**Wafer lift actuator: product brief**

**Who and why**
- Buyers build and service 300 mm deposition tools. They need a motor-driven screw actuator under the chamber to raise and lower the wafer's lift shaft.
- Machines stop when a lift fails, so buyers expect a complete, tested unit and identical spares.

**What it must do**
- Travel: at least 50 mm between its two limit signals.
- Payload 10 kg; with the bellows' pull, 200 N downward on the shaft's axis.
- Speed: 250 mm/s.
- Return to a set height within 0.02 mm.
- With power off, hold twice the load.
- Driven into either end at full motor thrust, no metal may meet metal.

**What it fits**
- Chamber floor: four M8 on 113 x 56.5 mm, centred on the shaft. The floor's 88.9 mm port must stay clear of fixed parts.
- Lift shaft: 38.1 mm diameter, held by the tool's own clamp cap on four M6, 35 mm apart along the shaft and 46.5 mm across it.
- Supply: 200 V three-phase amplifier for a 200 W motor with incremental feedback; 24 V for auxiliaries.

**Limits**
- Room below the chamber: 380 mm long, 150 x 170 mm across, without leads.
- Mass: 5.5 kg.
- Clean room, behind the tool's covers; chamber floor up to 60 °C.
- Regreasing and motor exchange on the tool.

**Business**
- 300 a year.
- Works cost under 2,000 USD.
- Made by a small precision machine shop, with at most 3,000 USD for dedicated tooling and no alignment rig at assembly.

**Design reasoning**

## What the shaft asks of the drive

The load is 200 N down the shaft, all day. The worst case is a jam or an end stop with the motor at its peak, so thrust must be known before any structure is sized.

At 3,000 rpm, 250 mm/s needs a screw lead of at least 5 mm. Twice the load must also be held by a brake of the motor's own class, 0.64 N m.

| Screw | Speed at 3,000 rpm | Holding margin at 200 N | Verdict |
|---|---|---|---|
| Ball, lead 4 | 200 mm/s | 5.0 | too slow |
| Ball, lead 6 | 300 mm/s | 3.4 | chosen |
| Ball, lead 10 | 500 mm/s | 2.0 | nothing in reserve |
| Sliding thread, 10 mm, lead 6 | 300 mm/s | needs a brake too | about half the thrust lost |

The sliding thread looks attractive because it might hold itself. At 10 mm diameter its lead angle is atan(6/31.4) = 10.8°, above the 8.5° friction angle at a coefficient of 0.15, so it would run back.

A 200 W servo gives 0.64 N m rated and 1.9 N m peak. At 90% efficiency the thrust is 2π x 0.64 x 0.9 / 0.006 = 600 N rated and 1,790 N peak. I check the structure at 1,790 N. A runaway into a bumper adds the rotor's momentum; that higher force has still to be worked out for the screw, its fixings and the coupling before release.

## Fitting it under the chamber

**Shaft beside the screw or in line with it.** In line, there is no tilting moment, but an 88 mm shaft clamp then comes on top of the drive's length. That makes about 430 mm against 380. I put the shaft 57 mm from the screw and let the guide take the moment: 11 N m at 200 N and 102 N m at peak.

**Motor in line or folded back.** A 60 mm motor beside a 60 mm rail reaches 90 mm from the centre. With the chamber plate's 67.5 mm on the other side that makes 157.5 mm, against 150. Under the bed it adds 60 mm to a depth of 153, against 170. A belt would also stand between brake and load. In line, the length is 10.7 + 150 + 14 + 36 + 9 + 123.5 = 343 mm, which fits.

**Guide.** Separate rails, nut and bearing blocks need lining up, and there is no rig for that. Grinding our own tracks can't be paid for by 300 units at this cost. I buy a matched set: a U-shaped rail 60 wide and 150 long, a 10 mm ball screw, and one block that is both guide carriage and nut. The slider is 77 mm long and the noses and bumpers take 12, which leaves 61 mm of travel. A 100 mm rail would leave 11.

The raceways should stand about 300 N m before they dent. That is an estimate for the set's maker to confirm.

## One bracket from chamber to rail

The bolt pattern is centred on the shaft, so thrust pulls straight on the four M8, at 450 N each. The moment runs in the bed instead. Its underside has a pocket 15 mm deep, and the section left there has its centroid 82 mm from the shaft: 1,790 x 82 = 147 N m on a section modulus of about 2,240 mm³, or 65 MPa without the rail's help. 6061-T6 yields well above 200 MPa.

Steel would nearly triple a bracket of about 1 kg and take the unit past 5.5 kg. A casting needs a pattern that eats the tooling money, so the bracket is milled from one billet.

At the top of travel the carriage rises into the end plate. The notch is 66 mm wide for a carriage of 64. The far bearing's housing stops 0.5 mm below the edge of the port.

## Holding the screw

Two opposed angular-contact bearings, 8 x 22 x 7, fix the screw at the motor end. The shaft's load pushes the screw toward the motor, so thrust leaves through the outer rings into the bearing cover. Its four M3 screws take 450 N each, or 89 MPa on 5.03 mm². Four M4 then hold the housing to the rail. All four lie below the screw's axis, so the upper two take about 1,060 N each.

At the chamber end a 6 x 15 x 5 bearing floats, with 0.7 mm of room toward the rail and 2 mm outward. A screw 20 K hotter than its rail grows 12e-6 x 20 x 153 = 0.04 mm. The bearing has room for that, but at the upper signal, 113 mm from the fixed pair, the shaft rises by 12e-6 x 20 x 113 = 0.027 mm, against 0.02 allowed. So the operating instructions have the control home again on the photo sensor's edge before each wafer, which costs a stroke. Over the 56.5 mm from there 0.014 mm remains, so the edge itself has to repeat within 0.006 mm, less 0.0007 mm for each kelvin that the screw has gained since. Both are still to be checked.

Neither housing has dowels. Each is tightened with the block run up to it, so the nut centres the bearing.

The coupling is an Oldham type with clamping hubs and an acetal centre, 0.02 mm tight on its tenons. It takes up offset without backlash. The screw's 6 mm end sees 16 x 1,900 / (π x 6³) = 45 MPa at peak torque.

## Ends of travel

A slotted photo sensor gives home and the lower limit, and an inductive one the upper limit. They trip 2.5 and 2 mm before the bumpers, which leaves 56.5 mm between signals. Both stand on a fixed strip beside the rail and share one flag on the carriage, so no cable flexes.

The bumper heads are 3.5 mm high. I estimate about 2 mm of squeeze at peak thrust and under 3 in a runaway. The flag's 8 mm blade keeps both sensors tripped throughout.

## Pieces, materials and processes

| Piece | Material | Process | What it asks of the shape |
|---|---|---|---|
| Bracket, carriage | 6061-T6 | milled | cutter radii in pockets |
| Far, bearing and coupling housings, motor adapter | 6061-T6 | milled, black anodised | seats bored square to the mounting face |
| Bearing cover, spacers, locknut | steel C45 | turned | round forms; holes and flats second |
| Sensor rail | 6061-T6 | milled | straight grooves |
| Flag | steel DC01 | laser cut, bent | one bend |
| Sensor tab | stainless 304 | laser cut | flat |
| Bumpers | TPU | injection moulded | draft, small snap bead |

The bumper needs the only mould. One small tool serves both ends.

Bought: the rail set, bearings, coupling, sensors, screws, and the servo with its 24 V brake and 2,000-line encoder. Four counts a line make 6 / 8,000 = 0.75 µm per count.

## Leads

Power and brake leads leave the motor's side and the encoder lead its cap. The sensors' leads lie in slots in their strip and end in one plug.

## Assembly and service

1. Dowel and bolt the rail set to the bracket. Five turns of the screw uncover the last two holes.
2. Fit the bearing pair and its housing, spacer and locknut; run the block up and tighten. Do the same at the far end.
3. Fit the coupling housing, coupling, adapter and motor. Set the coupling's two 0.5 mm gaps with a feeler gauge, and clamp the motor's hub through a slot in the adapter.
4. Fit the carriage, flag and sensors.

For a motor exchange, that clamp and four M4 come loose and the motor drops away. The grease nipple is on the block's flank, in a 9 mm gap below the carriage.

## Check against the brief

| Target | Verdict |
|---|---|
| 50 mm between signals | met, 56.5 mm |
| 10 kg, 200 N | thrust met, 600 N rated; life of bearings, ball screw and coupling to be confirmed with their makers |
| 250 mm/s | met, 300 mm/s at 3,000 rpm |
| 0.02 mm repeat | missed at the upper signal by a screw 20 K hotter than its rail, 0.027 mm on a single homing; homing before each wafer leaves 0.014 mm and the edge's own error, to be tested cold and warm, which holds up release until a warm unit has kept its 0.02 mm |
| Hold twice the load | met on the brake's rating: 0.64 against 0.19 N m, 3.4 times |
| No metal contact at the ends | to be tested |
| Chamber bolts, shaft, cap | met: 9 mm holes on 113 x 56.5 mm, a 38.1 mm cradle, four M6 on 35 x 46.5 mm |
| Port clear | missed off centre: the bracket's opening is 88.9 mm too, and its bolt holes let it shift by 0.5 mm; the opening must grow to 91 mm and the far housing's crown drop by 0.5 mm |
| 200 V, 200 W and 24 V supply | met: 200 V, 200 W servo with incremental encoder; brake and sensors for 24 V |
| 380 x 150 x 170 mm | met, 343 x 135 x 153 |
| 5.5 kg | met by estimate, 4.4 kg; to be weighed |
| 60 °C floor | room for screw growth met; motor temperature to be tested |
| Clean room | not shown; a low-dust grease has to be chosen, and particles counted behind the covers |
| Regreasing in place | to be tested; needs a slim nozzle |
| Motor exchange in place | met, with the shaft propped first, since the brake leaves with the motor; the clamp screw faces its slot once in 6 mm of travel, so a dead motor that stopped elsewhere comes out with its hub, through the adapter's bore, and moving the prop then turns the free screw until the hub can be clamped on the new motor |
| 2,000 USD, 300 a year | not costed; needs quotes and the shop's hours per unit; served by the bought rail set and milled housings |
| 3,000 USD of tooling | not costed; served by having one mould |
| No alignment rig | met, the nut centres both housings |
| Tested unit, identical spares | open until a running test for every unit is written |

Weak spots I accept:
- The motor needs a special 8 x 20 shaft end, because stock shafts don't fit a 20 mm coupling. Spares must be ordered the same way.
- The screw and coupling are open and rely on the tool's covers. Greasing and motor exchange take these off beside a drive that can push 1,790 N, so a switch on the covers must cut the motor's torque and the brake's current. This is missed so far and holds up release: the switch's place and its wiring into the tool's stop circuit have to be agreed with the buyer, whose covers they are. The model doesn't have this switch.
- The carriage's screws lie partly under the lift shaft, which must come out first.

design.py (build123d, millimetres) builds the pieces and their assembly, and ends with product, the parts list, where each made piece names the folder of its shop programs. Its other words: bodies: what moves as one, the first standing still; joins: how the copies of a body hold; joints: a tree, each at 0 in the pose drawn; stops: copies that meet at the end of a range; couples: gears, screws, belts and cables; cables: drawn only; order: each copy with the way it comes from, and how far; show: about six seconds of the product at work; stands: false if it is held, hung or bolted down; mounted: what a wall, door or bench holds; part_of: the larger machine; in_place: wound, tied or threaded where it sits; yearly: how many are made in a year; spec: the ratings, loads, sizes and flows of such a product; aside: pushed off its place meanwhile; drives: what moves each axis; tools: tool points with their payload; unit: two parts of one bought reducer or screw. Part 1 of 2:

FILE: design.py
"""Wafer lift actuator: a servo motor drives a ball screw, whose nut is the block of a 60 mm U-rail guide.

x runs along the rail toward the motor, from the rail's far end; z rises from the bracket's underside.
Pieces that stand across the screw are built along their own Z, with Y up.
"""

from itertools import accumulate
from math import acos, atan, cos, degrees, pi, radians, sin, sqrt

from build123d import *


# Metric screws; those without a spring washer are set with thread locker. Pitch, clearance hole, head diameter, counterbore, key
PITCH = {1.6: 0.35, 2: 0.4, 2.5: 0.45, 3: 0.5, 4: 0.7, 5: 0.8, 6: 1.0}
CLEAR = {1.6: 1.8, 2: 2.4, 2.5: 2.7, 3: 3.4, 4: 4.5, 5: 5.5}
HEAD = {1.6: 3.0, 2: 3.8, 2.5: 4.5, 3: 5.5, 4: 7.0, 5: 8.5}
COUNTERBORE = {1.6: 3.2, 2.5: 5.0, 3: 6.0, 4: 7.4, 5: 9.5}
KEY = {1.6: 1.5, 2: 1.5, 2.5: 2.0, 3: 2.5, 4: 3.0, 5: 4.0}
SUNK_HEAD = 6.72  # ISO 10642 M3
WASHER_T = 1.2  # DIN 7980 M4
DOWEL_PRESS = 0.01  # the hole that holds an m6 dowel is reamed so much under size; the other is H7
LEAD_IN = 0.4  # chamfer on seats, pilots and shaft ends
AXIS_Z = 43  # the screw above the bracket's underside

# Bracket
PLATE_W, PLATE_H, PLATE_T, PLATE_R, PLATE_EDGE = 135, 153, 12.7, 16, 0.8
PLATE_X = 2  # the end plate's inner face
SHAFT_Z, OPENING_D = 100, 88.9  # the lift shaft's axis, and the opening round it
BOLT_PITCH, BOLT_D = (113, 56.5), 9  # four M8 bolts into the chamber
EDGE_HOLE_PITCH, EDGE_THREAD = 76, 8
ARM_ROOT_W, ARM_FOOT_W, ARM_END, ARM_TIP_Z, ARM_TIP_R, ARM_TIP_Y = 106, 89, 26, 54, 10, 39
ARM_FOOT_Z = 50
BED_W, BED_END, NOTCH_W = 72, 145, 66
BED_T, LIP_H, BED_R = 25, 6, 9
SEAT_START, RELIEF, RELIEF_R, RELIEF_ENDS = 18.5, 1.5, 5, (19.5, 28)  # the rail's seat, and the relief before it
BED_POCKET, BED_POCKET_X = (82, 58, 15), 75
BED_THREAD = 11

# Rail, block and ball screw are one bought, matched set of the KR33 class: hardened, ground in every ball track, and filled with balls by its maker
# Rail; heights are from the screw's axis
RAIL_L, RAIL_W, CHANNEL_W, RAIL_EDGE = 150, 60, 40, 0.6
RAIL_FOOT, RAIL_FLOOR, RAIL_TOP, CHANNEL_R = BED_T - AXIS_Z, -10, 5, 1
RAIL_HOLES, RAIL_SINK = [(x, y) for x in (25, 125) for y in (-15, 15)], 5.4
RAIL_DOWELS, RAIL_DOWEL_D, RAIL_DOWEL_L = [(50, 0), (100, 0)], 4, 12
END_HOLES = [(y, z) for y in (-24.5, 24.5) for z in (-2, -13)]
END_SCREWS, END_THREAD = (3, 4), 8  # M3 at the far end, M4 at the motor end
SIDE_HOLES, SIDE_HOLE_Z, SIDE_THREAD = (45, 118), -2, 4.5  # for the sensor rail

# Guide: four circuits of balls in gothic arches, lightly preloaded by the choice of ball size
# The raceways dent at about 300 N m of pitch; the lift shaft, 57 off the screw, gives 34 N m at rated thrust and 102 at peak
GUIDE_BALL, GUIDE_BALLS, ROWS, ROW_Y = 3, 42, (-5, 1), 19.75
RACEWAY_R, RACEWAY_MOUTH = 0.52 * GUIDE_BALL, (3.5, 1)  # each raceway's ends are eased
OIL_GROOVE_W, OIL_GROOVE = 1, 2.6  # at each root, from the ball centre
RETAINER_D, RETAINER_Y, RETAINER_GRIP = 0.4, 21.7, 4  # wires that keep the balls in the block
RETURN_Y, RETURN_D, RETURN_PIECE = 13.5, 3.4, (4.8, 10.4)
TURN_Y, TURN_R = (ROW_Y + RETURN_Y) / 2, (ROW_Y - RETURN_Y) / 2

# Ball screw, 10 x 6, two starts, right-handed
SCREW_D, LEAD, STARTS = 10, 6, 2
NUT_BALL, NUT_BALLS, BALL_CIRCLE_R, GROOVE_R = 2, 39, 5.3, 1.08
NUT_BORE, NUT_L, NUT_TURNS = 11.2, 8, 2
NUT_RETURN_Y, NUT_RETURN_D, NUT_TURN_R, PASSAGE_D = 8.4, 2.3, 2.5, 2.25
TONGUE_D, TONGUE_ANGLES = 1.84, (8, 75)  # the deflector's tongues lie in the screw's grooves, so far past the pick-up
LEAD_ANGLE = atan(LEAD / (2 * pi * BALL_CIRCLE_R))
PICK_UP = degrees(acos(BALL_CIRCLE_R / NUT_RETURN_Y))  # the balls leave the groove so far before their return bore
PICK_UP_X = LEAD * (NUT_TURNS / 2 - PICK_UP / 360)

# Block and what its ends carry
BLOCK_X = 97  # its middle as drawn, 5 above the point where the home sensor trips
BLOCK_L, BLOCK_W, BLOCK_FOOT, BLOCK_TOP, BLOCK_EDGE = 54, 39, -9, 15, 0.5
BLOCK_HOLES, BLOCK_THREAD = [(x, y) for x in (-15, 15) for y in (-15, 15)], 7.3
POCKET_W, POCKET_H, POCKET_R = 21.6, 15.4, 0.5  # for the deflectors
CAP_HOLES, CAP_THREAD = [(-12, 8), (12, 8)], 6
GREASE_Z, FLANK_HOLES, FLANK_THREAD = 10.3, (-8, 8), 4.5
CAP_T, CAP_TOP, CAP_R, CAP_WALL, CAP_BOSS_D, CAP_SPIGOT = 7, 13.8, 1.5, 1.8, 5, 1
CAP_CORE_W, CAP_CORES = 2, [(9.6, -6.2, 2.2), (11.2, -2, 2.2), (11, 4.1, 2.2), (16.3, 8.2, 7.6)]  # place and height of each
SCOOP_D, SCOOP_W, SCOOP_Y = 2.7, 0.8, 22.15  # scoops in the rail's raceways, each with a tongue in the oil groove
DEFLECTOR_L, DEFLECTOR_HEAD = (BLOCK_L - NUT_L) / 2 - CAP_SPIGOT, 4.2
FELT_T, FELT_SQUEEZE, SEAL_T, SEAL_PLATE_T, SCREW_WAY, WIPE = 3, 1, 1, 1.5, 10.8, 0.2
STACK = FELT_T - FELT_SQUEEZE + SEAL_T  # felt and seal are drawn free, into what they press on
STOP_POSTS, STOP_POST_D = [(x, y) for x in (-6, 6) for y in (-6.4, 6.4)], 4  # they carry the seal plate where it meets the bumper
GREASE_WAY = (1, 0.8)  # to the guide balls
STRIP_L, STRIP_T, STRIP_W, STRIP_FOOT, STRIP_TOP = 74, 0.5, 5, 5.3, 13.6  # side seals
DRAFT, MOULD_PLAY = 0.6, 0.1
SLIDER_END = BLOCK_L / 2 + CAP_T + STACK + SEAL_PLATE_T

# Carriage, from the middle of the block's top
CARRIAGE_ENDS, CARRIAGE_W, CARRIAGE_H, CARRIAGE_EDGE = (-50, 38), 64, 33, 0.5
CRADLE_D, CRADLE_LEAD_IN, CRADLE_Z = 38.1, 1.5, SHAFT_Z - AXIS_Z - BLOCK_TOP  # for the 1.5 inch lift shaft
VENT_W, VENT_DEPTH = 9, 0.5
CARRIAGE_LIP, CARRIAGE_GRIP = 1, 14
LOAD_HOLES = [(x, y) for x in (-35, 0) for y in (-23.25, 23.25)]
INSERT_D, INSERT_L, INSERT_SINK, INSERT_MOUTH = 7.3, 9, 1, 9  # M6 wire thread inserts
FLAG_HOLES, FLAG_Y, FLAG_THREAD = (7, 17), -28.5, 6

# Bearings: bore, outside, width
FIXED_BEARING, FAR_BEARING, MOTOR_BEARING = (8, 22, 7), (6, 15, 5), (10, 26, 8)  # 708 pair, 696, 6000
BEARING_SEAL_D, BEARING_SEAL_T, BEARING_SEAL_SINK = 19.6, 0.7, 0.4  # on both sides of each 708

# Far housing; it stays 1.7 behind the bracket's chamber face
FAR_T, HOUSING_W, FAR_CROWN_W, FAR_CROWN, FAR_SLOPE, FAR_HOLLOW_R = 9, 58, 38, 12, 4, 4.5
FAR_SEAT, FAR_SINK, FAR_NOSE_L = 7.8, 3.5, 1.5
SCREW_SET_BACK = 2  # the screw's end behind the chamber face

# Bumpers of 95 Shore A: peak thrust squeezes one by under 2 and a runaway by under 3; metal would meet at 3.5
BUMPER_HEAD_D, BUMPER_HEAD_L = 19, 3.5
BUMPER_D, BUMPER_SEAT, BUMPER_BORE, BUMPER_FACE_BORE = 16.4, 1.5, 13, 12.4
BEAD_D, BEAD_L, BEAD_GROOVE = 17, 0.6, 0.7  # the bumper's bead snaps into a ring groove

# Bearing housing, cover, spacers and locknut
HOUSING_T, HOUSING_R, HOUSING_EDGE = 14, 1.5, 0.4
TOP_HOLE_PITCH, TOP_THREAD = 24, 6
NOSE_D, NOSE_L, HOUSING_SINK = 19.4, 3.5, 4.5
PILOT_D, PILOT_L, SHOULDER_D, SHOULDER_T = 40, 2.2, 18.5, 1.5
COVER_D, COVER_T, COVER_PCD, COVER_THREAD = 39, 3.5, 30, 7.5
COVER_SPIGOT = 1.5  # it holds the cover 0.8 off the housing, so that the narrowest matched pair of ISO 492 is clamped too
COVER_LIP_D, COVER_LIP, COVER_NUT_ROOM = 12.6, (0.5, 2.5), 16.5  # its lip closes round the spacer
SPACER_D, SPACER_BORE, SPACER_L = 12, 8.05, 3
LOCKNUT_D, LOCKNUT_L, LOCKNUT_FLATS, LOCKNUT_PITCH = 15, 6.5, 13, 1  # M8 x 1, as high as a DIN 934 nut

# Coupling housing and motor adapter
FLANGE_W, FLANGE_T, BAY_L, BAY_W, BAY_INSIDE, BAY_TOP, BAY_R = 59, 10, 26, 56, 35, 7, 1
BAY_WAY, COVER_ROOM, BAY_THREAD = 22, 7, 6.5
BAY_HOLES = [(21.5 * cos(radians(a)), 21.5 * sin(radians(a))) for a in (0, -60, -120, -180)]
BAY_DOWELS, DOWEL_D, DOWEL_L = [(-19, -11), (19, -11)], 3, 8
ADAPTER_T, ADAPTER_R = 9, 2
ADAPTER_WAY, ADAPTER_RECESS, ADAPTER_GRIP = 26, 3.3, 2.6
KEY_WAY_W, KEY_WAY_DEPTH = 5, 4.7  # from the side to the motor hub's clamp screw

# Oldham coupling, bought. The screw bottoms in its hub; the motor's hub finds its place, and the two gaps leave 1 of axial room
COUPLING_X, COUPLING_D, HUB_L, CENTRE_L, HUB_GAP = 176.5, 20, 7, 14, 0.5
TENON_L, TENON_W, TENON_H, TENON_R, CENTRE_BORE, SCREW_HUB_DEPTH = 15, 10, 4.5, 2, 9, 8
MORTISE_L, MORTISE_W, MORTISE_DEPTH = TENON_L + 1, TENON_W - 0.02, TENON_H + 0.1  # tight across the flats, so without backlash
SLIT_W, CLAMP_X, CLAMP_Z, CLAMP_SEAT = 0.8, 6.7, 3.2, 2.8

# Servo motor, from its flange face: 60 mm frame, pilot 50 h7, four M4 on a 70 circle
# A stock 11 or 14 x 30 shaft would reach into the screw's hub and fit no 20 mm coupling, so the motor is ordered with an 8 x 20 shaft end
MOTOR_W, MOTOR_PILOT_D, MOTOR_PILOT_L, MOTOR_PCD, MOTOR_SHAFT_D, MOTOR_SHAFT_L = 60, 50, 3, 70, 8, 20
MOTOR_ROUND_D, MOTOR_NOTCH, MOTOR_NOTCH_R, MOTOR_EAR_T, MOTOR_EAR_R = 66.6, 21, 3.5, 7.5, 3
STATOR_START, STATOR_END, CASE_END, MOTOR_L = 11, 34, 95, 123.5
CASE_SEAM, SEAM_W = 47.5, 0.4
MOTOR_CAP_HOLES, MOTOR_CAP_SEAT, MOTOR_CAP_EDGE = [(11, 27), (-11, -27)], 114, 1.5
GROMMET_X, GROMMET_OUT, POWER_D, BRAKE_D, LEAD_SPLIT = 53, 1.5, 5.5, 4.5, 2.8
OUTLET_ROOT, OUTLET_TIP, OUTLET_OUT, OUTLET_H, ENCODER_X, ENCODER_D, SLEEVE_D = (87, 110), (90.5, 107), 10, 16, 99.5, 6, 8
MOTOR_ROOM_D, STATOR_BORE, SLOT_DS, TEETH, TOOTH_W = 51, 29, (31.4, 48), 9, 5
COIL_RS, COIL_W, COIL_OVERHANG = (16.3, 22.5), 11.4, 5
ROTOR_D, MAGNET_T, POLES, ROTOR_NECK_D, ROTOR_END = 22, 3, 6, 12, 105
BULKHEAD, REAR_BEARING_X, SHIELD_T = (45, 58), 45, 5
BRAKE_OD, BRAKE_BORE, BRAKE_END, BRAKE_COIL, BRAKE_GAP = 48, 14, 76, (20, 34, 12), 0.1
ARMATURE_T, DISC_D, DISC_T, DISC_HUB, BRAKE_PLATE_T = 3, 38, 4, 13, 3
BRAKE_SPRING, BRAKE_PCD, BRAKE_POST_D, BRAKE_LEAD_R = (4, 10), 42, 3.4, 16
CODE_DISC_D, CODE_DISC_X, BOARD_D, BOARD_X, BOARD_T, BOARD_PCD = 28, 103, 46, 107, 1.6, 40

# Sensors and flag
SENSOR_RAIL_ENDS, SENSOR_RAIL_W, SENSOR_RAIL_TOP = (27, 145), 12, 47
SENSOR_GROOVE_Y, SENSOR_GROOVE_W, SENSOR_GROOVE_DEPTH = 4, 5.2, 1
SENSOR_RAIL_SINK, TAB_THREAD, LIMIT_THREAD = 3.5, 6, 3.5
SENSOR_LEAD_D, LEAD_SLOT_W, LEAD_SLOT_DEPTH = 2, 1.8, 2.2  # open slots grip the leads
HOME_X, HOME_L, HOME_W, HOME_EARS, HOME_EAR_T = 137.5, 15, 7, 24, 1.2
HOME_H, HOME_SLOT, HOME_SLOT_DEPTH, HOME_HOLE_Z = 17, (4, 7), 5, 12
TAB_ENDS, TAB_T, TAB_PITCH, TAB_R = (-11.5, 9), 3, 9, 2
LIMIT_X, LIMIT_L, LIMIT_W, LIMIT_HOLES = 70, 25, 5, (10, 20)  # the upper limit
LIMIT_SLOT_X, HOME_SLOT_REACH = LIMIT_X + LIMIT_L + 2, (HOME_W + SENSOR_LEAD_D) / 2
FLAG_W, FLAG_T, FLAG_TOP, FLAG_DROP, FLAG_FOOT, BLADE_L, BLADE_REACH = 7, 1.5, 21, 6.2, 10.5, 8, 10.5  # its foot and blade

# Places along the screw
SCREW_X = PLATE_X - PLATE_T + SCREW_SET_BACK
HOUSING_X = RAIL_L
BEARINGS_X = HOUSING_X + SHOULDER_T
COVER_X = BEARINGS_X + 2 * FIXED_BEARING[2]
LOCKNUT_X = COVER_X + SPACER_L
FLANGE_X = HOUSING_X + HOUSING_T
ADAPTER_X = FLANGE_X + FLANGE_T + BAY_L
MOTOR_X = ADAPTER_X + ADAPTER_T
CENTRE_X = COUPLING_X + HUB_L + HUB_GAP
MOTOR_HUB_X = CENTRE_X + CENTRE_L + HUB_GAP + HUB_L
STROKE_UP = BLOCK_X - SLIDER_END - FAR_NOSE_L - BUMPER_HEAD_L
STROKE_DOWN = HOUSING_X - NOSE_L - BUMPER_HEAD_L - BLOCK_X - SLIDER_END

# The screw's steps, from its far end
FAR_SHOULDER, CLIP_T, CLIP_GROOVE_D, CLIP_GROOVE_W = 6.8, 0.7, 5.7, 0.8  # DIN 471 6 x 0.7
CLIP_FACE, FAR_JOURNAL = FAR_SHOULDER - FAR_BEARING[2], FAR_BEARING[0] + 0.005  # k5
FIXED_SHOULDER = BEARINGS_X - SPACER_L - SCREW_X
THREAD_START, THREAD_END, THREAD_RELIEF_D, THREAD_RELIEF_W = LOCKNUT_X - SCREW_X, LOCKNUT_X + LOCKNUT_L - SCREW_X, 6.6, 1.5
DRIVE_D, CENTRE_HOLE, SCREW_L = 6, 2, COUPLING_X + SCREW_HUB_DEPTH - SCREW_X

UP = (Align.CENTER, Align.CENTER, Align.MIN)
DOWN = (Align.CENTER, Align.CENTER, Align.MAX)
CORNERS = [(u * MOTOR_PCD / sqrt(8), v * MOTOR_PCD / sqrt(8)) for u in (-1, 1) for v in (-1, 1)]
COVER_HOLES = [(u * COVER_PCD / sqrt(8), v * COVER_PCD / sqrt(8)) for u in (-1, 1) for v in (-1, 1)]
BEARING_SEALS = [(0, 0, z) for z in (BEARING_SEAL_SINK, FIXED_BEARING[2] - BEARING_SEAL_SINK - BEARING_SEAL_T)]
BALL_LINES, RETAINER_LINES = ([(side * y, z) for side in (-1, 1) for z in ROWS] for y in (ROW_Y, RETAINER_Y))


def facing(x, way=1, z=0):
    """A plane across the screw that looks along way, with its Y up."""
    return Plane((x, 0, z), x_dir=(0, way, 0), z_dir=(way, 0, 0))


def flank(y, way):
    """A plane along the screw that looks along way in y, with its Y up."""
    return Plane((0, y, 0), x_dir=(-way, 0, 0), z_dir=(0, way, 0))


def underside(z):
    return Plane((0, 0, z), x_dir=(-1, 0, 0), z_dir=(0, 0, -1))


def sink(d, depth):
    Cylinder(d / 2, depth, align=DOWN, mode=Mode.SUBTRACT)


def mouth(d, width=LEAD_IN):
    Cone(d / 2, d / 2 + width, width, align=DOWN, mode=Mode.SUBTRACT)


def seat(d, depth):
    sink(d, depth)
    mouth(d)


def drilled_depth(size, thread):
    return thread + 2.5 * PITCH[size]


def tapped(size, thread):
    sink(size, thread)
    sink(size - PITCH[size], drilled_depth(size, thread))


def dowel_hole(d, depth):
    """Reamed to the dowel's depth, and drilled a little further."""
    seat(d, depth)
    sink(round(d) - 0.2, depth + 1)


def bumper_seat():
    seat(BUMPER_D, BUMPER_SEAT)
    with Locations((0, 0, BEAD_GROOVE - BUMPER_SEAT)):
        sink(BEAD_D + MOULD_PLAY, BEAD_GROOVE)


def tube(outside, bore, length):
    with BuildPart() as part:
        Cylinder(outside / 2, length, align=UP)
        Hole(bore / 2)
    return part.part


def gothic_arch(radius, ball, way):
    """A groove that touches a ball on the origin at 45 degrees on both flanks, and opens toward +X (way 1) or -X (-1)."""
    shift = (radius - ball / 2) / sqrt(2)
    with BuildSketch() as sketch:
        for side, mode in ((1, Mode.ADD), (-1, Mode.INTERSECT)):
            with Locations((way * shift, side * shift)):
                Circle(radius, mode=mode)
    return sketch.sketch


def ball_groove(turns, way):
    """The cutters of both starts, one for each turn; a groove crosses +X at z = 0, and opens outward (way 1) or inward (-1)."""
    with BuildLine() as helix:
        Helix(LEAD, LEAD, BALL_CIRCLE_R)
    section = Plane(helix.line @ 0, x_dir=(1, 0, 0), z_dir=helix.line % 0) * gothic_arch(GROOVE_R, NUT_BALL, way)
    turn = sweep(section, path=helix.line, is_frenet=True, mode=Mode.PRIVATE)
    return [Pos(0, 0, k * LEAD) * Rot(0, 0, 360 * start / STARTS) * turn for k in turns for start in range(STARTS)]


def raceways(way):
    """They open outward in the block (way 1), and inward in the rail (-1)."""
    with BuildSketch() as sketch:
        for y, z in BALL_LINES:
            with Locations((y, z)):
                add(gothic_arch(RACEWAY_R, GUIDE_BALL, way if y > 0 else -way))
                Rectangle(2 * OIL_GROOVE, OIL_GROOVE_W)
    return sketch.sketch


def ease_raceways():
    d, depth = RACEWAY_MOUTH
    with Locations(*BALL_LINES):
        Cone(GUIDE_BALL / 2 - 0.1, d / 2, depth, align=DOWN, mode=Mode.SUBTRACT)


# ---------------------------------------------------------------- the frame

def make_bracket():
    outer, lip = PLATE_X - PLATE_T, BED_T + LIP_H
    with BuildPart() as part:
        # End plate; its lower inner edge stays square where the bed joins
        with BuildSketch(facing(outer)):
            RectangleRounded(PLATE_W, PLATE_H, PLATE_R, align=(Align.CENTER, Align.MIN))
        extrude(amount=PLATE_T)
        chamfer(part.faces().filter_by(Axis.X).edges(), PLATE_EDGE)
        with Locations(facing(PLATE_X)):
            Box(PLATE_W - 2 * PLATE_R, PLATE_EDGE, PLATE_EDGE, align=(Align.CENTER, Align.MIN, Align.MAX))
            with Locations(*[(side * (PLATE_W / 2 - PLATE_R), -PLATE_EDGE) for side in (-1, 1)]):
                mouth(0, 2 * PLATE_EDGE)
        # Bed and arms: the side view, cut to the end view and to the plan
        with BuildPart() as body:
            with BuildSketch(Plane.XZ):
                Polygon((PLATE_X, 0), (BED_END, 0), (BED_END, lip), (ARM_END, lip), (ARM_END, ARM_TIP_Z), (PLATE_X, SHAFT_Z), align=None)
            extrude(amount=PLATE_W / 2, both=True)
            with BuildSketch(facing(PLATE_X)):
                Polygon((-ARM_FOOT_W / 2, ARM_FOOT_Z), (ARM_FOOT_W / 2, ARM_FOOT_Z), (ARM_ROOT_W / 2, SHAFT_Z), (-ARM_ROOT_W / 2, SHAFT_Z), align=None)
                Rectangle(PLATE_W, ARM_FOOT_Z, align=(Align.CENTER, Align.MIN))
            extrude(amount=BED_END, mode=Mode.INTERSECT)
            for side in (-1, 1):
                with BuildSketch():
                    with Locations((PLATE_X + BED_END, side * (BED_W + PLATE_W) / 2)):
                        RectangleRounded(2 * BED_END, PLATE_W, BED_R)
                extrude(amount=ARM_FOOT_Z, mode=Mode.SUBTRACT)
                with BuildSketch(Plane.XY.offset(ARM_FOOT_Z)):
                    add(arm_tip(side))
                extrude(amount=SHAFT_Z, mode=Mode.SUBTRACT)
        # Opening for the lift shaft, and the notch in which the rail ends
        with BuildSketch(facing(outer)):
            with Locations((0, SHAFT_Z)):
                Circle(OPENING_D / 2)
            with Locations((0, BED_T - RELIEF + RELIEF_R)):
                Rectangle(NOTCH_W, SHAFT_Z - BED_T, align=(Align.CENTER, Align.MIN))
                with GridLocations(NOTCH_W - 2 * RELIEF_R, 0, 2, 1):
                    Circle(RELIEF_R)
        extrude(amount=RELIEF_ENDS[1] - outer, mode=Mode.SUBTRACT)
        with Locations((outer, 0, BED_T - RELIEF)):
            Box(RELIEF_ENDS[0] - outer, NOTCH_W - 2 * RELIEF_R, LIP_H, align=(Align.MIN, Align.CENTER, Align.MIN), mode=Mode.SUBTRACT)
        with BuildSketch(Plane.XY.offset(BED_T)):
            with Locations((SEAT_START, 0)):
                RectangleRounded(BED_END, NOTCH_W, BED_R, align=(Align.MIN, Align.CENTER))
        extrude(amount=LIP_H, mode=Mode.SUBTRACT)
        with BuildSketch():
            with Locations((BED_POCKET_X, 0)):
                RectangleRounded(*BED_POCKET[:2], BED_R + 1)
        extrude(amount=BED_POCKET[2], mode=Mode.SUBTRACT)
        with Locations(facing(PLATE_X, z=SHAFT_Z)):
            with GridLocations(*BOLT_PITCH, 2, 2):
                seat(BOLT_D, PLATE_T)
        with Locations((PLATE_X - PLATE_T / 2, 0, PLATE_H)):
            with GridLocations(0, EDGE_HOLE_PITCH, 1, 2):
                tapped(4, EDGE_THREAD)
                mouth(4)
        with Locations(Plane.XY.offset(BED_T)):
            with Locations(*RAIL_HOLES):
                tapped(5, BED_THREAD)
            with Locations(*RAIL_DOWELS):
                dowel_hole(RAIL_DOWEL_D - DOWEL_PRESS, RAIL_DOWEL_L / 2)
    return part.part


def arm_tip(side):
    """What rounds an arm's tip, in plan."""
    with BuildSketch() as sketch:
        with Locations((ARM_END - ARM_TIP_R, side * ARM_TIP_Y)):
            Rectangle(2 * ARM_TIP_R, 2 * ARM_TIP_R, align=(Align.MIN, Align.MIN if side > 0 else Align.MAX))
            Circle(ARM_TIP_R, mode=Mode.SUBTRACT)
    return sketch.sketch


def make_rail():
    with BuildPart() as part:
        with BuildSketch(Plane.YZ) as section:
            with Locations((0, RAIL_FOOT)):
                Rectangle(RAIL_W, RAIL_TOP - RAIL_FOOT, align=(Align.CENTER, Align.MIN))
            with Locations((0, RAIL_FLOOR)):
                RectangleRounded(CHANNEL_W, RAIL_W, CHANNEL_R, align=(Align.CENTER, Align.MIN), mode=Mode.SUBTRACT)
            levels = section.vertices().group_by(Axis.Y)
            chamfer(levels[0] + levels[-1], RAIL_EDGE)
            add(raceways(-1), mode=Mode.SUBTRACT)
        extrude(amount=RAIL_L)
        with Locations(Plane.XY.offset(RAIL_FLOOR)):
            with Locations(*RAIL_HOLES):
                CounterBoreHole(CLEAR[5] / 2, COUNTERBORE[5] / 2, RAIL_SINK)
        with Locations(*[Pos(x, y, RAIL_FOOT) * Rot(180, 0, 0) for x, y in RAIL_DOWELS]):
            seat(RAIL_DOWEL_D, RAIL_FLOOR - RAIL_FOOT)
        for end, size in zip((facing(0, -1), facing(RAIL_L)), END_SCREWS):
            with Locations(end):
                ease_raceways()
                with Locations(*END_HOLES):
                    tapped(size, END_THREAD)
        with Locations(flank(-RAIL_W / 2, -1)):
            with Locations(*[(x, SIDE_HOLE_Z) for x in SIDE_HOLES]):
                tapped(3, SIDE_THREAD)
    return part.part


def far_corners():
    """x, y and radius, anticlockwise."""
    half = [(HOUSING_W / 2, RAIL_FOOT, HOUSING_R), (HOUSING_W / 2, RAIL_TOP, HOUSING_R), (FAR_CROWN_W / 2 + FAR_SLOPE, RAIL_TOP, FAR_HOLLOW_R), (FAR_CROWN_W / 2, FAR_CROWN, HOUSING_R)]
    return half + [(-x, y, r) for x, y, r in reversed(half)]


def make_far_housing():
    """z = 0 lies on the rail's end. The bearing floats in its seat, and the housing on its screws until the ball screw has centred it."""
    with BuildPart() as part:
        with BuildSketch() as outline:
            Polygon(*[corner[:2] for corner in far_corners()], align=None)
            for x, y, radius in far_corners():
                fillet(outline.vertices().sort_by_distance((x, y))[0], radius)
        extrude(amount=FAR_T)
        chamfer(part.edges().group_by(Axis.Z)[-1], HOUSING_EDGE)
        Cylinder(NOSE_D / 2, FAR_NOSE_L, align=DOWN)
        with Locations((0, 0, FAR_T)):
            seat(FAR_BEARING[1], FAR_SEAT)
            Hole(BUMPER_BORE / 2)
            with Locations(*END_HOLES):
                CounterBoreHole(CLEAR[3] / 2, COUNTERBORE[3] / 2, FAR_SINK)
        with Locations(underside(-FAR_NOSE_L)):
            bumper_seat()
    return part.part


def make_bearing_housing():
    """z = 0 lies on the rail's end. The nose reaches into the channel and carries the bumper. The housing floats on its screws until the ball screw has centred it."""
    top = HOUSING_T + PILOT_L
    with BuildPart() as part:
        with BuildSketch():
            RectangleRounded(HOUSING_W, HOUSING_W, HOUSING_R)
        extrude(amount=HOUSING_T)
        chamfer(part.faces().filter_by(Axis.Z).edges(), HOUSING_EDGE)
        Cylinder(PILOT_D / 2 - 0.01, top, align=UP)
        chamfer(part.edges().group_by(Axis.Z)[-1], LEAD_IN)
        Cylinder(NOSE_D / 2, NOSE_L, align=DOWN)
        with Locations((0, 0, top)):
            seat(FIXED_BEARING[1], top - SHOULDER_T)
            sink(SHOULDER_D, top - SHOULDER_T + 0.4)
            Hole(BUMPER_BORE / 2)
            with Locations(*COVER_HOLES):
                tapped(3, COVER_THREAD)
        with Locations((0, 0, HOUSING_T)):
            with Locations(*END_HOLES):
                CounterBoreHole(CLEAR[4] / 2, COUNTERBORE[4] / 2, HOUSING_SINK)
            with Locations(*CORNERS):
                Hole(4 / 2)
        with Locations(underside(-NOSE_L)):
            bumper_seat()
        with Locations(flank(HOUSING_W / 2, 1)):
            with Locations((0, HOUSING_T / 2)), GridLocations(TOP_HOLE_PITCH, 0, 2, 1):
                tapped(3, TOP_THREAD)
    return part.part


def make_bearing_cover():
    length = COVER_SPIGOT + COVER_T
    with BuildPart() as part:
        add(tube(FIXED_BEARING[1] - 0.1, COVER_LIP_D, COVER_SPIGOT))
        add(Pos(0, 0, COVER_SPIGOT) * tube(COVER_D, COVER_LIP_D, COVER_T))
        with Locations(underside(0)):
            sink(SHOULDER_D, COVER_LIP[0])
        with Locations((0, 0, length)):
            sink(COVER_NUT_ROOM, length - COVER_LIP[1])
        with Locations((0, 0, length)), Locations(*COVER_HOLES):
            CounterSinkHole(CLEAR[3] / 2, SUNK_HEAD / 2, counter_sink_angle=90)
    return part.part


def bay_outline():
    with BuildSketch() as sketch:
        with Locations((0, BAY_W)):
            SlotCenterToCenter(2 * BAY_W, BAY_W, rotation=90)
            SlotCenterToCenter(2 * BAY_W, BAY_INSIDE, rotation=90, mode=Mode.SUBTRACT)
        split(bisect_by=Plane.XZ.offset(-BAY_TOP))
        fillet(sketch.vertices().group_by(Axis.Y)[-1], BAY_R)
    return sketch.sketch


def make_coupling_housing():
    """A flange on the bearing housing's pilot, and an open trough round the coupling."""
    with BuildPart() as part:
        with BuildSketch():
            RectangleRounded(FLANGE_W, FLANGE_W, ADAPTER_R)
        extrude(amount=FLANGE_T)
        chamfer(part.edges().group_by(Axis.Z)[0], HOUSING_EDGE)
        with BuildSketch(Plane.XY.offset(FLANGE_T)):
            add(bay_outline())
        extrude(amount=BAY_L)
        with Locations(underside(0)):
            seat(PILOT_D, COVER_ROOM)
            sink(BAY_WAY, FLANGE_T)
            with Locations(*CORNERS):
                sink(CLEAR[4], FLANGE_T)
        with Locations((0, 0, FLANGE_T + BAY_L)):
            with Locations(*BAY_HOLES):
                tapped(3, BAY_THREAD)
            with Locations(*BAY_DOWELS):
                dowel_hole(DOWEL_D - DOWEL_PRESS, DOWEL_L / 2)
    return part.part


def make_motor_adapter():
    """Takes a 60 mm servo flange: pilot 50 H7, four M4 on a 70 circle."""
    with BuildPart() as part:
        with BuildSketch():
            RectangleRounded(MOTOR_W, MOTOR_W, ADAPTER_R)
        extrude(amount=ADAPTER_T)
        chamfer(part.faces().filter_by(Axis.Z).edges(), HOUSING_EDGE)
        with Locations((0, 0, ADAPTER_T)):
            seat(MOTOR_PILOT_D, ADAPTER_RECESS)
            Hole(ADAPTER_WAY / 2)
            with Locations(*CORNERS):
                Hole(4 / 2)
            with Locations(*BAY_HOLES):
                CounterBoreHole(CLEAR[3] / 2, COUNTERBORE[3] / 2, ADAPTER_T - ADAPTER_GRIP)
        with Locations(underside(0)), Locations(*BAY_DOWELS):
            seat(DOWEL_D, ADAPTER_T)
        with Locations((0, CLAMP_X)):
            Box(MOTOR_W, KEY_WAY_W, KEY_WAY_DEPTH, align=(Align.MAX, Align.CENTER, Align.MIN), mode=Mode.SUBTRACT)
    return part.part


def bumper_bore():
    with BuildPart() as part:
        Cone(BUMPER_BORE / 2, BUMPER_FACE_BORE / 2, BUMPER_SEAT + BUMPER_HEAD_L, align=UP)
    return part.part


def make_bumper():
    """Its foot snaps into a housing's nose, and its head lies on the nose's face."""
    with BuildPart() as part:
        Cylinder(BEAD_D / 2, BEAD_L, align=UP)
        Cylinder(BUMPER_D / 2, BUMPER_SEAT, align=UP)
        with Locations((0, 0, BUMPER_SEAT)):
            Cone(BUMPER_HEAD_D / 2, BUMPER_HEAD_D / 2 - MOULD_PLAY, BUMPER_HEAD_L, align=UP)
        add(bumper_bore(), mode=Mode.SUBTRACT)
    return part.part


# ---------------------------------------------------------------- the screw and its coupling

def screw_profile():
    """Radius and place of each corner, from the far end."""
    far, fixed, drive, root = FAR_JOURNAL / 2, FIXED_BEARING[0] / 2, DRIVE_D / 2, THREAD_RELIEF_D / 2
    return [(far - LEAD_IN, 0), (far, LEAD_IN), (far, FAR_SHOULDER), (SCREW_D / 2 - 2 * LEAD_IN, FAR_SHOULDER), (SCREW_D / 2, FAR_SHOULDER + 2 * LEAD_IN),
            (SCREW_D / 2, FIXED_SHOULDER), (fixed, FIXED_SHOULDER), (fixed, THREAD_END - (fixed - root)), (root, THREAD_END), (drive, THREAD_END), (drive, SCREW_L - LEAD_IN), (drive - LEAD_IN, SCREW_L)]


def make_ball_screw():
    centre = CENTRE_HOLE * cos(radians(30))
    with BuildPart() as part:
        with BuildSketch(Plane.XZ):
            Polygon((0, centre), (CENTRE_HOLE / 2, 0), *screw_profile(), (CENTRE_HOLE / 2, SCREW_L), (0, SCREW_L - centre), align=None)
            with Locations((CLIP_GROOVE_D / 2, CLIP_FACE)):
                Rectangle(SCREW_D, CLIP_GROOVE_W, align=(Align.MIN, Align.MAX), mode=Mode.SUBTRACT)
            with Locations((THREAD_RELIEF_D / 2, THREAD_START)):
                Rectangle(SCREW_D, THREAD_RELIEF_W, align=(Align.MIN, Align.MAX), mode=Mode.SUBTRACT)
        revolve(axis=Axis.Z)
        # The ground grooves run out at both shoulders
        for cutter in ball_groove(range(int(FIXED_SHOULDER / LEAD) + 1), 1):
            add(cutter, mode=Mode.SUBTRACT)
    return part.part


def make_spacer():
    return tube(SPACER_D, SPACER_BORE, SPACER_L)


def make_locknut():
    with BuildPart() as part:
        add(tube(LOCKNUT_D, FIXED_BEARING[0], LOCKNUT_L))
        Box(LOCKNUT_FLATS, LOCKNUT_D + 1, LOCKNUT_L, align=UP, mode=Mode.INTERSECT)
        with Locations(flank(LOCKNUT_D / 2, 1)), Locations((0, LOCKNUT_L / 2)):
            sink(2.5, LOCKNUT_D / 2)
    return part.part


def coupling_hub(bore, depth):
    """A slit clamping hub; its tenon slides in the centre."""
    with BuildPart() as part:
        Cylinder(COUPLING_D / 2, HUB_L, align=UP)
        chamfer(part.edges().group_by(Axis.Z)[0], LEAD_IN)
        with BuildSketch(Plane.XY.offset(HUB_L)):
            RectangleRounded(TENON_L, TENON_W, TENON_R)
        extrude(amount=TENON_H)
        chamfer(part.edges().group_by(Axis.Z)[-1], LEAD_IN / 2)
        with Locations(underside(0)):
            seat(bore, depth)
        Box(COUPLING_D, SLIT_W, HUB_L + TENON_H, align=(Align.MAX, Align.CENTER, Align.MIN), mode=Mode.SUBTRACT)
        with Locations(flank(COUPLING_D / 2, 1)), Locations((CLAMP_X, CLAMP_Z)):
            sink(CLEAR[2.5], COUPLING_D / 2)
            sink(2.5, COUPLING_D)
        with BuildSketch(flank(CLAMP_SEAT, 1)):
            with Locations((CLAMP_X + COUPLING_D / 2, CLAMP_Z)):
                SlotCenterToCenter(COUPLING_D, COUNTERBORE[2.5])
        extrude(amount=COUPLING_D, mode=Mode.SUBTRACT)
    return part.part


def make_screw_hub():
    return coupling_hub(DRIVE_D, SCREW_HUB_DEPTH)


def make_motor_hub():
    return coupling_hub(MOTOR_SHAFT_D, HUB_L + TENON_H)


def make_coupling_centre():
    with BuildPart() as part:
        add(tube(COUPLING_D, CENTRE_BORE, CENTRE_L))
        for face, turn in ((underside(0), 0), (Plane.XY.offset(CENTRE_L), 90)):
            with BuildSketch(face):
                RectangleRounded(MORTISE_L, MORTISE_W, TENON_R, rotation=turn)
            extrude(amount=-MORTISE_DEPTH, mode=Mode.SUBTRACT)
        chamfer([edge for face in part.faces().filter_by(Axis.Z).sort_by(Axis.Z)[::3] for edge in face.inner_wires()[0].edges()], LEAD_IN)
    return part.part


# ---------------------------------------------------------------- the slider

def make_block():
    """Guide block and ball nut in one; the origin lies on the screw's axis."""
    with BuildPart() as part:
        with BuildSketch(Plane.YZ) as section:
            with Locations((0, BLOCK_FOOT)):
                Rectangle(BLOCK_W, BLOCK_TOP - BLOCK_FOOT, align=(Align.CENTER, Align.MIN))
            chamfer(section.vertices(), BLOCK_EDGE)
            add(raceways(1), mode=Mode.SUBTRACT)
            Circle(NUT_BORE / 2, mode=Mode.SUBTRACT)
            with Locations(*[(side * RETURN_Y, z) for side in (-1, 1) for z in ROWS]):
                Circle(RETURN_D / 2, mode=Mode.SUBTRACT)
            with Locations((-NUT_RETURN_Y, 0), (NUT_RETURN_Y, 0), (0, GREASE_Z)):
                Circle(NUT_RETURN_D / 2, mode=Mode.SUBTRACT)
        extrude(amount=BLOCK_L / 2, both=True)
        for way in (-1, 1):
            with BuildPart(mode=Mode.SUBTRACT) as pocket:
                with BuildSketch(facing(way * NUT_L / 2, way)):
                    SlotOverall(POCKET_W, POCKET_H)
                extrude(amount=BLOCK_L)
                fillet(pocket.faces().filter_by(Axis.X).edges(), POCKET_R)
            with Locations(facing(way * NUT_L / 2, way)), GridLocations(2 * NUT_RETURN_Y, 0, 2, 1):
                mouth(NUT_RETURN_D, 0.15)
            with Locations(facing(way * BLOCK_L / 2, way)):
                ease_raceways()
                with Locations(*CAP_HOLES):
                    tapped(2.5, CAP_THREAD)
            with Locations(flank(way * BLOCK_W / 2, way)), Locations(*[(x, GREASE_Z) for x in FLANK_HOLES]):
                tapped(2, FLANK_THREAD)
        # The nut's ground grooves
        for cutter in ball_groove(range(-1, 1), -1):
            add(Plane.YZ * cutter, mode=Mode.SUBTRACT)
        with Locations(Plane.XY.offset(BLOCK_TOP)), Locations(*BLOCK_HOLES):
            tapped(5, BLOCK_THREAD)
        # Grease goes from the nipple to the lengthwise bore, and on through both caps to the screw
        with Locations(flank(BLOCK_W / 2, 1)), Locations((0, GREASE_Z)):
            sink(3, FLANK_THREAD)
            sink(3 - PITCH[3], BLOCK_W / 2)
    return part.part


def helix_between(start, end):
    """The path of the nut balls that cross +X at z = 0, between two heights."""
    return Edge.make_helix(LEAD, end - start, BALL_CIRCLE_R, center=(0, 0, start)).rotate(Axis.Z, 360 * start / LEAD)


def nut_path(start):
    """From that height above the nut's middle: along the groove, off it on its tangent, and round one bend into the return bore."""
    groove = helix_between(start, PICK_UP_X)
    run = (sqrt(NUT_RETURN_Y ** 2 - BALL_CIRCLE_R ** 2) - NUT_TURN_R * (1 + sin(LEAD_ANGLE))) / cos(LEAD_ANGLE)
    leave, way = groove @ 1, groove % 1
    turn = leave + way * run
    return [groove, Edge.make_line(leave, turn), Edge.make_tangent_arc(turn, way, (NUT_RETURN_Y, 0, turn.Z - NUT_TURN_R * cos(LEAD_ANGLE)))]


def both_starts(d, path):
    """A round bar along the path and along its twin, with z = 0 on the nut's end."""
    section = Face(Wire.make_circle(d / 2, Plane(path @ 0, z_dir=path % 0)))
    bar = Solid.sweep(section, path)
    return [Pos(0, 0, -NUT_L / 2) * Rot(0, 0, 360 * start / STARTS) * bar for start in range(STARTS)]


def make_deflector():
    """z = 0 lies on the nut. Two tongues reach under the balls in the screw's grooves, and two passages lead them to the return bores; the hollow behind holds grease."""
    with BuildPart() as part:
        with BuildSketch():
            SlotOverall(POCKET_W - 2 * MOULD_PLAY, POCKET_H - 2 * MOULD_PLAY)
        extrude(amount=DEFLECTOR_L, taper=DRAFT)
        chamfer(part.edges().group_by(Axis.Z)[0], POCKET_R)
        with BuildSketch(Plane.XY.offset(DEFLECTOR_L)):
            SlotOverall(POCKET_W - 2 * CAP_WALL, POCKET_H - 2 * CAP_WALL)
        extrude(amount=DEFLECTOR_HEAD - DEFLECTOR_L, taper=DRAFT, mode=Mode.SUBTRACT)
        Hole(SCREW_WAY / 2)
        add(both_starts(TONGUE_D, Wire(helix_between(*[PICK_UP_X + LEAD * angle / 360 for angle in TONGUE_ANGLES]))))
        add(both_starts(PASSAGE_D, Wire(nut_path(NUT_L / 2 - PASSAGE_D * 0.6))), mode=Mode.SUBTRACT)
    return part.part


def cap_outline():
    with BuildSketch() as sketch:
        with Locations((0, BLOCK_FOOT)):
            RectangleRounded(BLOCK_W - 2 * MOULD_PLAY, CAP_TOP - BLOCK_FOOT, CAP_R, align=(Align.CENTER, Align.MIN))
    return sketch.sketch


def ball_turns():
    """The channels in which both rows of one side turn about Y."""
    with BuildPart() as part:
        with Locations(*[(0, z, 0) for z in ROWS]):
            Torus(TURN_R, RETURN_D / 2, rotation=(90, 0, 0))
    return part.part


def return_piece_blank():
    d, length = RETURN_PIECE
    with BuildPart() as part:
        with Locations((0, sum(ROWS) / 2, 0)):
            Cylinder(d / 2, length, rotation=(90, 0, 0))
        split(bisect_by=Plane.XY)
    return part.part


def make_return_piece():
    """Lies in a return cap, against the block: the inner wall of two turns."""
    with BuildPart() as part:
        add(return_piece_blank())
        add(ball_turns(), mode=Mode.SUBTRACT)
    return part.part


def make_ball_retainer():
    """Runs in the rail's oil groove, outside a row of balls; its ends are set in the scoops."""
    with BuildPart() as part:
        Cylinder(RETAINER_D / 2, BLOCK_L + 2 * RETAINER_GRIP)
    return part.part


def cap_hollows():
    """The grease room round the screw with its ways from the block and to the turns, the coring and the screw holes."""
    with BuildPart() as room:
        with BuildSketch(Plane.XY.offset(-CAP_SPIGOT)):
            SlotOverall(POCKET_W - 2 * CAP_WALL, POCKET_H - 2 * CAP_WALL)
            with Locations((0, GREASE_Z)):
                SlotOverall(2 * CAP_HOLES[1][0] - CAP_BOSS_D - CAP_WALL, 2 * (CAP_TOP - CAP_WALL - GREASE_Z))
            Rectangle(NUT_RETURN_D, GREASE_Z, align=(Align.CENTER, Align.MIN))
            for x, y, height in CAP_CORES:
                with Locations((-x, y), (x, y)):
                    SlotOverall(height, CAP_CORE_W, rotation=90)
        extrude(amount=CAP_SPIGOT + CAP_T - CAP_WALL, taper=DRAFT)
        with Locations(*CAP_HOLES):
            Cone(CLEAR[2.5] / 2 + 0.1, CLEAR[2.5] / 2, CAP_T + STACK, align=UP)
        with Locations(*[(side * (RETURN_Y + POCKET_W / 4) / 2, z, -CAP_SPIGOT) for side in (-1, 1) for z in ROWS]):
            Box(RETURN_Y - POCKET_W / 4, GREASE_WAY[0], CAP_SPIGOT + GREASE_WAY[1], align=UP)
    return room.part.solids()


def make_return_cap():
    """z = 0 lies on the block. Each turn's outer wall starts on a scoop, tangent to the raceway. The seal plate is screwed down on its two bosses and four posts."""
    with BuildPart() as part:
        extrude(cap_outline(), amount=CAP_T, taper=DRAFT)
        with BuildSketch():
            SlotOverall(POCKET_W - 2 * MOULD_PLAY, POCKET_H - 2 * MOULD_PLAY)
        extrude(amount=-CAP_SPIGOT, taper=DRAFT)
        with BuildSketch():
            with Locations(*BALL_LINES):
                Circle(SCOOP_D / 2)
                Rectangle(2 * (SCOOP_Y - ROW_Y), SCOOP_W)
        extrude(amount=CAP_T)
        for places, d in ((CAP_HOLES, CAP_BOSS_D), (STOP_POSTS, STOP_POST_D)):
            with Locations((0, 0, CAP_T)), Locations(*places):
                Cone(d / 2, d / 2 - 0.05, STACK, align=UP)
        Hole(SCREW_WAY / 2)
        add(cap_hollows(), mode=Mode.SUBTRACT)
        with GridLocations(2 * TURN_Y, 0, 2, 1):
            add(ball_turns(), mode=Mode.SUBTRACT)
            add(return_piece_blank(), mode=Mode.SUBTRACT)
        with Locations(underside(0)), Locations(*RETAINER_LINES):
            sink(RETAINER_D, RETAINER_GRIP)
    return part.part


def wiper(thickness):
    """Lubricator and seal press on the screw and on the rail's channel, with a lip in each raceway."""
    wall, foot, neck = CHANNEL_W / 2 + WIPE, RAIL_FLOOR - WIPE, BLOCK_W / 2 - 0.3
    half = [(wall - CHANNEL_R, foot), (wall, foot + CHANNEL_R), (wall, RAIL_TOP - 1), (neck, RAIL_TOP), (neck, CAP_TOP - CAP_R), (neck - CAP_R, CAP_TOP)]
    with BuildPart() as part:
        with BuildSketch():
            Polygon(*half, *[(-x, y) for x, y in reversed(half)], align=None)
            with Locations(*BALL_LINES):
                Circle(GUIDE_BALL / 2 + WIPE)
            for places, d in (([(0, 0)], SCREW_D - 2 * WIPE), (CAP_HOLES, CAP_BOSS_D), (STOP_POSTS, STOP_POST_D)):
                with Locations(*places):
                    Circle(d / 2, mode=Mode.SUBTRACT)
        extrude(amount=thickness)
    return part.part


def make_lubricator():
    return wiper(FELT_T)


def make_end_seal():
    return wiper(SEAL_T)


def make_seal_plate():
    with BuildPart() as part:
        extrude(cap_outline(), amount=SEAL_PLATE_T)
        Hole(SCREW_WAY / 2)
        with Locations(*CAP_HOLES):
            Hole(CLEAR[2.5] / 2)
    return part.part


def angle_section(leg, foot, t):
    """A sheet bent square at a radius of its thickness; the outer corner is the origin, the foot lies along X."""
    with BuildSketch() as sketch:
        Polygon((0, 0), (foot, 0), (foot, t), (t, t), (t, leg), (0, leg), align=None)
        fillet(sketch.vertices().sort_by_distance((0, 0))[0], 2 * t)
        fillet(sketch.vertices().sort_by_distance((t, t))[0], t)
    return sketch.sketch


def make_side_seal():
    """Shields the gap between the block and a wall of the rail, without touching the rail."""
    with BuildPart() as part:
        extrude(Plane.YZ * angle_section(STRIP_TOP - STRIP_FOOT, STRIP_W, STRIP_T), amount=STRIP_L / 2, both=True)
        with Locations(flank(STRIP_T, 1)), Locations((0, GREASE_Z - STRIP_FOOT)):
            sink(CLEAR[3], STRIP_T)
            with Locations(*[(x, 0) for x in FLANK_HOLES]):
                sink(CLEAR[2], STRIP_T)
    return part.part


def make_carriage():
    """The lift shaft is clamped in its cradle by the tool's own cap, on four M6."""
    far, near = CARRIAGE_ENDS
    with BuildPart() as part:
        with Locations((far, 0, -CARRIAGE_LIP)):
            Box(near - far, CARRIAGE_W, CARRIAGE_H + CARRIAGE_LIP, align=(Align.MIN, Align.CENTER, Align.MIN))
        chamfer(part.edges().group_by(Axis.Z)[-1], CARRIAGE_EDGE)
        Box(2 * (near - far), BLOCK_W + 0.1, CARRIAGE_LIP, align=DOWN, mode=Mode.SUBTRACT)
        with Locations(facing(far, -1, CRADLE_Z)):
            sink(CRADLE_D, near - far)
            mouth(CRADLE_D, CRADLE_LEAD_IN)
            Box(VENT_W, CRADLE_D / 2 + VENT_DEPTH, near - far, align=(Align.CENTER, Align.MAX, Align.MAX), mode=Mode.SUBTRACT)
        with Locations((0, 0, CARRIAGE_H)):
            with Locations(*BLOCK_HOLES):
                CounterBoreHole(CLEAR[5] / 2, COUNTERBORE[5] / 2, CARRIAGE_H - CARRIAGE_GRIP)
            with Locations(*LOAD_HOLES):
                sink(INSERT_D, INSERT_SINK + INSERT_L + 2)
                sink(INSERT_D - PITCH[6], INSERT_SINK + INSERT_L + 5)
                mouth(INSERT_D, (INSERT_MOUTH - INSERT_D) / 2)
        with Locations(facing(near)), Locations(*[(FLAG_Y, z) for z in FLAG_HOLES]):
            tapped(3, FLAG_THREAD)
    return part.part


def make_flag():
    """Hangs on the carriage's end; its blade runs through the home sensor and over the limit sensor."""
    with BuildPart() as part:
        with BuildSketch(flank(0, 1)):
            with Locations((-FLAG_T, -FLAG_DROP)):
                add(angle_section(FLAG_TOP + FLAG_DROP, FLAG_FOOT + FLAG_T, FLAG_T))
        extrude(amount=FLAG_W / 2, both=True)
        with Locations((-FLAG_FOOT, 0, -FLAG_DROP)):
            Box(BLADE_L, BLADE_REACH, FLAG_T, align=(Align.MIN, Align.MAX, Align.MIN))
        with Locations(facing(FLAG_T)), Locations(*[(0, z) for z in FLAG_HOLES]):
            sink(CLEAR[3], FLAG_T)
    return part.part

# ---------------------------------------------------------------- sensors

def make_sensor_rail():
    """y = 0 lies on the rail's side and z = 0 is its top; x is the rail's."""
    start, end = SENSOR_RAIL_ENDS
    with BuildPart() as part:
        with BuildSketch(facing(start)):
            Rectangle(SENSOR_RAIL_W, SENSOR_RAIL_W, align=(Align.MAX, Align.MAX))
            with Locations((-SENSOR_GROOVE_Y, 0)):
                Rectangle(SENSOR_GROOVE_W, 2 * SENSOR_GROOVE_DEPTH, mode=Mode.SUBTRACT)
        extrude(amount=end - start)
        with Locations(flank(-SENSOR_RAIL_W, -1)):
            with Locations(*[(x, -SENSOR_RAIL_W / 2) for x in SIDE_HOLES]):
                CounterBoreHole(CLEAR[3] / 2, COUNTERBORE[3] / 2, SENSOR_RAIL_SINK)
            with Locations((HOME_X, -SENSOR_RAIL_W / 2)), GridLocations(TAB_PITCH, 0, 2, 1):
                tapped(3, TAB_THREAD)
        with Locations(*[(LIMIT_X + x, -SENSOR_GROOVE_Y, -SENSOR_GROOVE_DEPTH) for x in LIMIT_HOLES]):
            tapped(1.6, LIMIT_THREAD)
        with BuildSketch(Plane.XY.offset(-SENSOR_GROOVE_DEPTH)):
            with Locations((end, -SENSOR_GROOVE_Y)):
                SlotOverall(2 * (end - LIMIT_SLOT_X), LEAD_SLOT_W)
        extrude(amount=-LEAD_SLOT_DEPTH, mode=Mode.SUBTRACT)
        with Locations((HOME_X, -SENSOR_RAIL_W)):
            Box(LEAD_SLOT_W, 2 * HOME_SLOT_REACH, SENSOR_RAIL_W, align=DOWN, mode=Mode.SUBTRACT)
    return part.part


def make_sensor_tab():
    """Y = 0 is level with the sensor rail's top."""
    low, high = -SENSOR_RAIL_W, HOME_H
    with BuildPart() as part:
        with BuildSketch():
            with Locations((TAB_ENDS[0], low)):
                RectangleRounded(TAB_ENDS[1] - TAB_ENDS[0], high - low, TAB_R, align=(Align.MIN, Align.MIN))
            with Locations((0, low / 2), (0, HOME_HOLE_Z)), GridLocations(TAB_PITCH, 0, 2, 1):
                Circle(CLEAR[3] / 2, mode=Mode.SUBTRACT)
        extrude(amount=TAB_T)
    return part.part


def make_home_sensor():
    """Slotted photo sensor; z = 0 is its back."""
    with BuildPart() as part:
        Box(HOME_L, HOME_H, HOME_W, align=(Align.CENTER, Align.MIN, Align.MAX))
        chamfer(part.edges().filter_by(Axis.Y).group_by(Axis.Z)[0], 1)
        with Locations((0, HOME_HOLE_Z, -HOME_EAR_T)):
            Box(HOME_EARS, HOME_W, HOME_EAR_T, align=DOWN)
        with Locations((0, sum(HOME_SLOT) / 2, -HOME_W)):
            Box(HOME_L, HOME_SLOT[1] - HOME_SLOT[0], HOME_SLOT_DEPTH, align=UP, mode=Mode.SUBTRACT)
        with Locations((0, HOME_HOLE_Z)), GridLocations(TAB_PITCH, 0, 2, 1):
            sink(3, TAB_THREAD)
    return part.part


def make_limit_sensor():
    """Slim inductive sensor; it looks up near x = 0."""
    with BuildPart() as part:
        Box(LIMIT_L, LIMIT_W, LIMIT_W, align=(Align.MIN, Align.CENTER, Align.MIN))
        with Locations((LIMIT_W / 2 + 0.5, 0, LIMIT_W)):
            sink(LIMIT_W - 1, 0.1)
        with Locations(*[(x, 0, LIMIT_W) for x in LIMIT_HOLES]):
            CounterBoreHole(CLEAR[1.6] / 2, COUNTERBORE[1.6] / 2, 1.8)
    return part.part


# ---------------------------------------------------------------- the servo motor, bought as one unit

def motor_section():
    with BuildSketch() as sketch:
        Rectangle(MOTOR_W, MOTOR_W)
        Circle(MOTOR_ROUND_D / 2, mode=Mode.INTERSECT)
        with GridLocations(2 * MOTOR_NOTCH + MOTOR_W, 2 * MOTOR_NOTCH + MOTOR_W, 2, 2):
            RectangleRounded(MOTOR_W, MOTOR_W, MOTOR_NOTCH_R, mode=Mode.SUBTRACT)
    return sketch.sketch


def motor_length(start, end):
    return extrude(Plane.XY.offset(start) * motor_section(), amount=end - start)


def make_motor_flange():
    bore, outside, width = MOTOR_BEARING
    with BuildPart() as part:
        with BuildSketch():
            RectangleRounded(MOTOR_W, MOTOR_W, MOTOR_EAR_R)
            with Locations(*CORNERS):
                Circle(CLEAR[4] / 2, mode=Mode.SUBTRACT)
        extrude(amount=MOTOR_EAR_T)
        motor_length(MOTOR_EAR_T, STATOR_START)
        Cylinder(MOTOR_PILOT_D / 2 - 0.01, MOTOR_PILOT_L, align=DOWN)
        chamfer(part.edges().group_by(Axis.Z)[0], LEAD_IN)
        add(Pos(0, 0, STATOR_START - COIL_OVERHANG - 1) * tube(MOTOR_ROOM_D, outside + 4, STATOR_START), mode=Mode.SUBTRACT)
        with Locations((0, 0, STATOR_START)):
            sink(outside + 4, STATOR_START - width)
            sink(outside, STATOR_START)
            sink(outside - 4, STATOR_START + 0.5)
        Hole(bore / 2 + 0.5)
    return part.part


def make_motor_stator():
    with BuildPart() as part:
        with BuildSketch(Plane.XY.offset(STATOR_START)):
            add(motor_section())
            Circle(SLOT_DS[1] / 2, mode=Mode.SUBTRACT)
            Circle(SLOT_DS[0] / 2)
            with PolarLocations(sum(SLOT_DS) / 4, TEETH):
                Rectangle((SLOT_DS[1] - SLOT_DS[0]) / 2 + 1, TOOTH_W)
            with PolarLocations(STATOR_BORE / 2, TEETH, 180 / TEETH):
                Rectangle(TOOTH_W, 2, mode=Mode.SUBTRACT)
            Circle(STATOR_BORE / 2, mode=Mode.SUBTRACT)
        extrude(amount=STATOR_END - STATOR_START)
    return part.part


def make_motor_coil():
    stack = STATOR_END - STATOR_START
    with BuildPart() as part:
        with BuildSketch(facing(COIL_RS[0], z=STATOR_START + stack / 2)):
            RectangleRounded(COIL_W, stack + 2 * COIL_OVERHANG, COIL_OVERHANG)
            Rectangle(TOOTH_W, stack, mode=Mode.SUBTRACT)
        extrude(amount=COIL_RS[1] - COIL_RS[0])
    return part.part


def make_motor_case():
    outside, width = MOTOR_BEARING[1:]
    with BuildPart() as part:
        motor_length(STATOR_END, CASE_END)
        # The seam between the bearing's housing and the brake's, which are drawn as one
        with BuildSketch(Plane.XY.offset(CASE_SEAM)):
            Rectangle(2 * MOTOR_W, 2 * MOTOR_W)
            add(offset(motor_section(), -SEAM_W, mode=Mode.PRIVATE), mode=Mode.SUBTRACT)
        extrude(amount=SEAM_W / 2, both=True, mode=Mode.SUBTRACT)
        with Locations(underside(STATOR_END)):
            sink(MOTOR_ROOM_D, BULKHEAD[0] - STATOR_END)
            sink(outside, REAR_BEARING_X + width + 1 - STATOR_END)
        with Locations((0, 0, CASE_END)):
            sink(MOTOR_ROOM_D, CASE_END - BULKHEAD[1])
            Hole(BRAKE_BORE / 2)
            with Locations(*MOTOR_CAP_HOLES):
                sink(2.5, 8)
        # Way for the leads, through the bulkhead and out at the side
        with Locations((-MOTOR_ROOM_D / 2 + 1, 0, BULKHEAD[0])):
            Box(10, 13, BULKHEAD[1] - BULKHEAD[0], align=(Align.MIN, Align.CENTER, Align.MIN), mode=Mode.SUBTRACT)
        with BuildSketch(facing(-MOTOR_W / 2, z=GROMMET_X)):
            SlotOverall(13, 7.5)
        extrude(amount=8, mode=Mode.SUBTRACT)
    return part.part
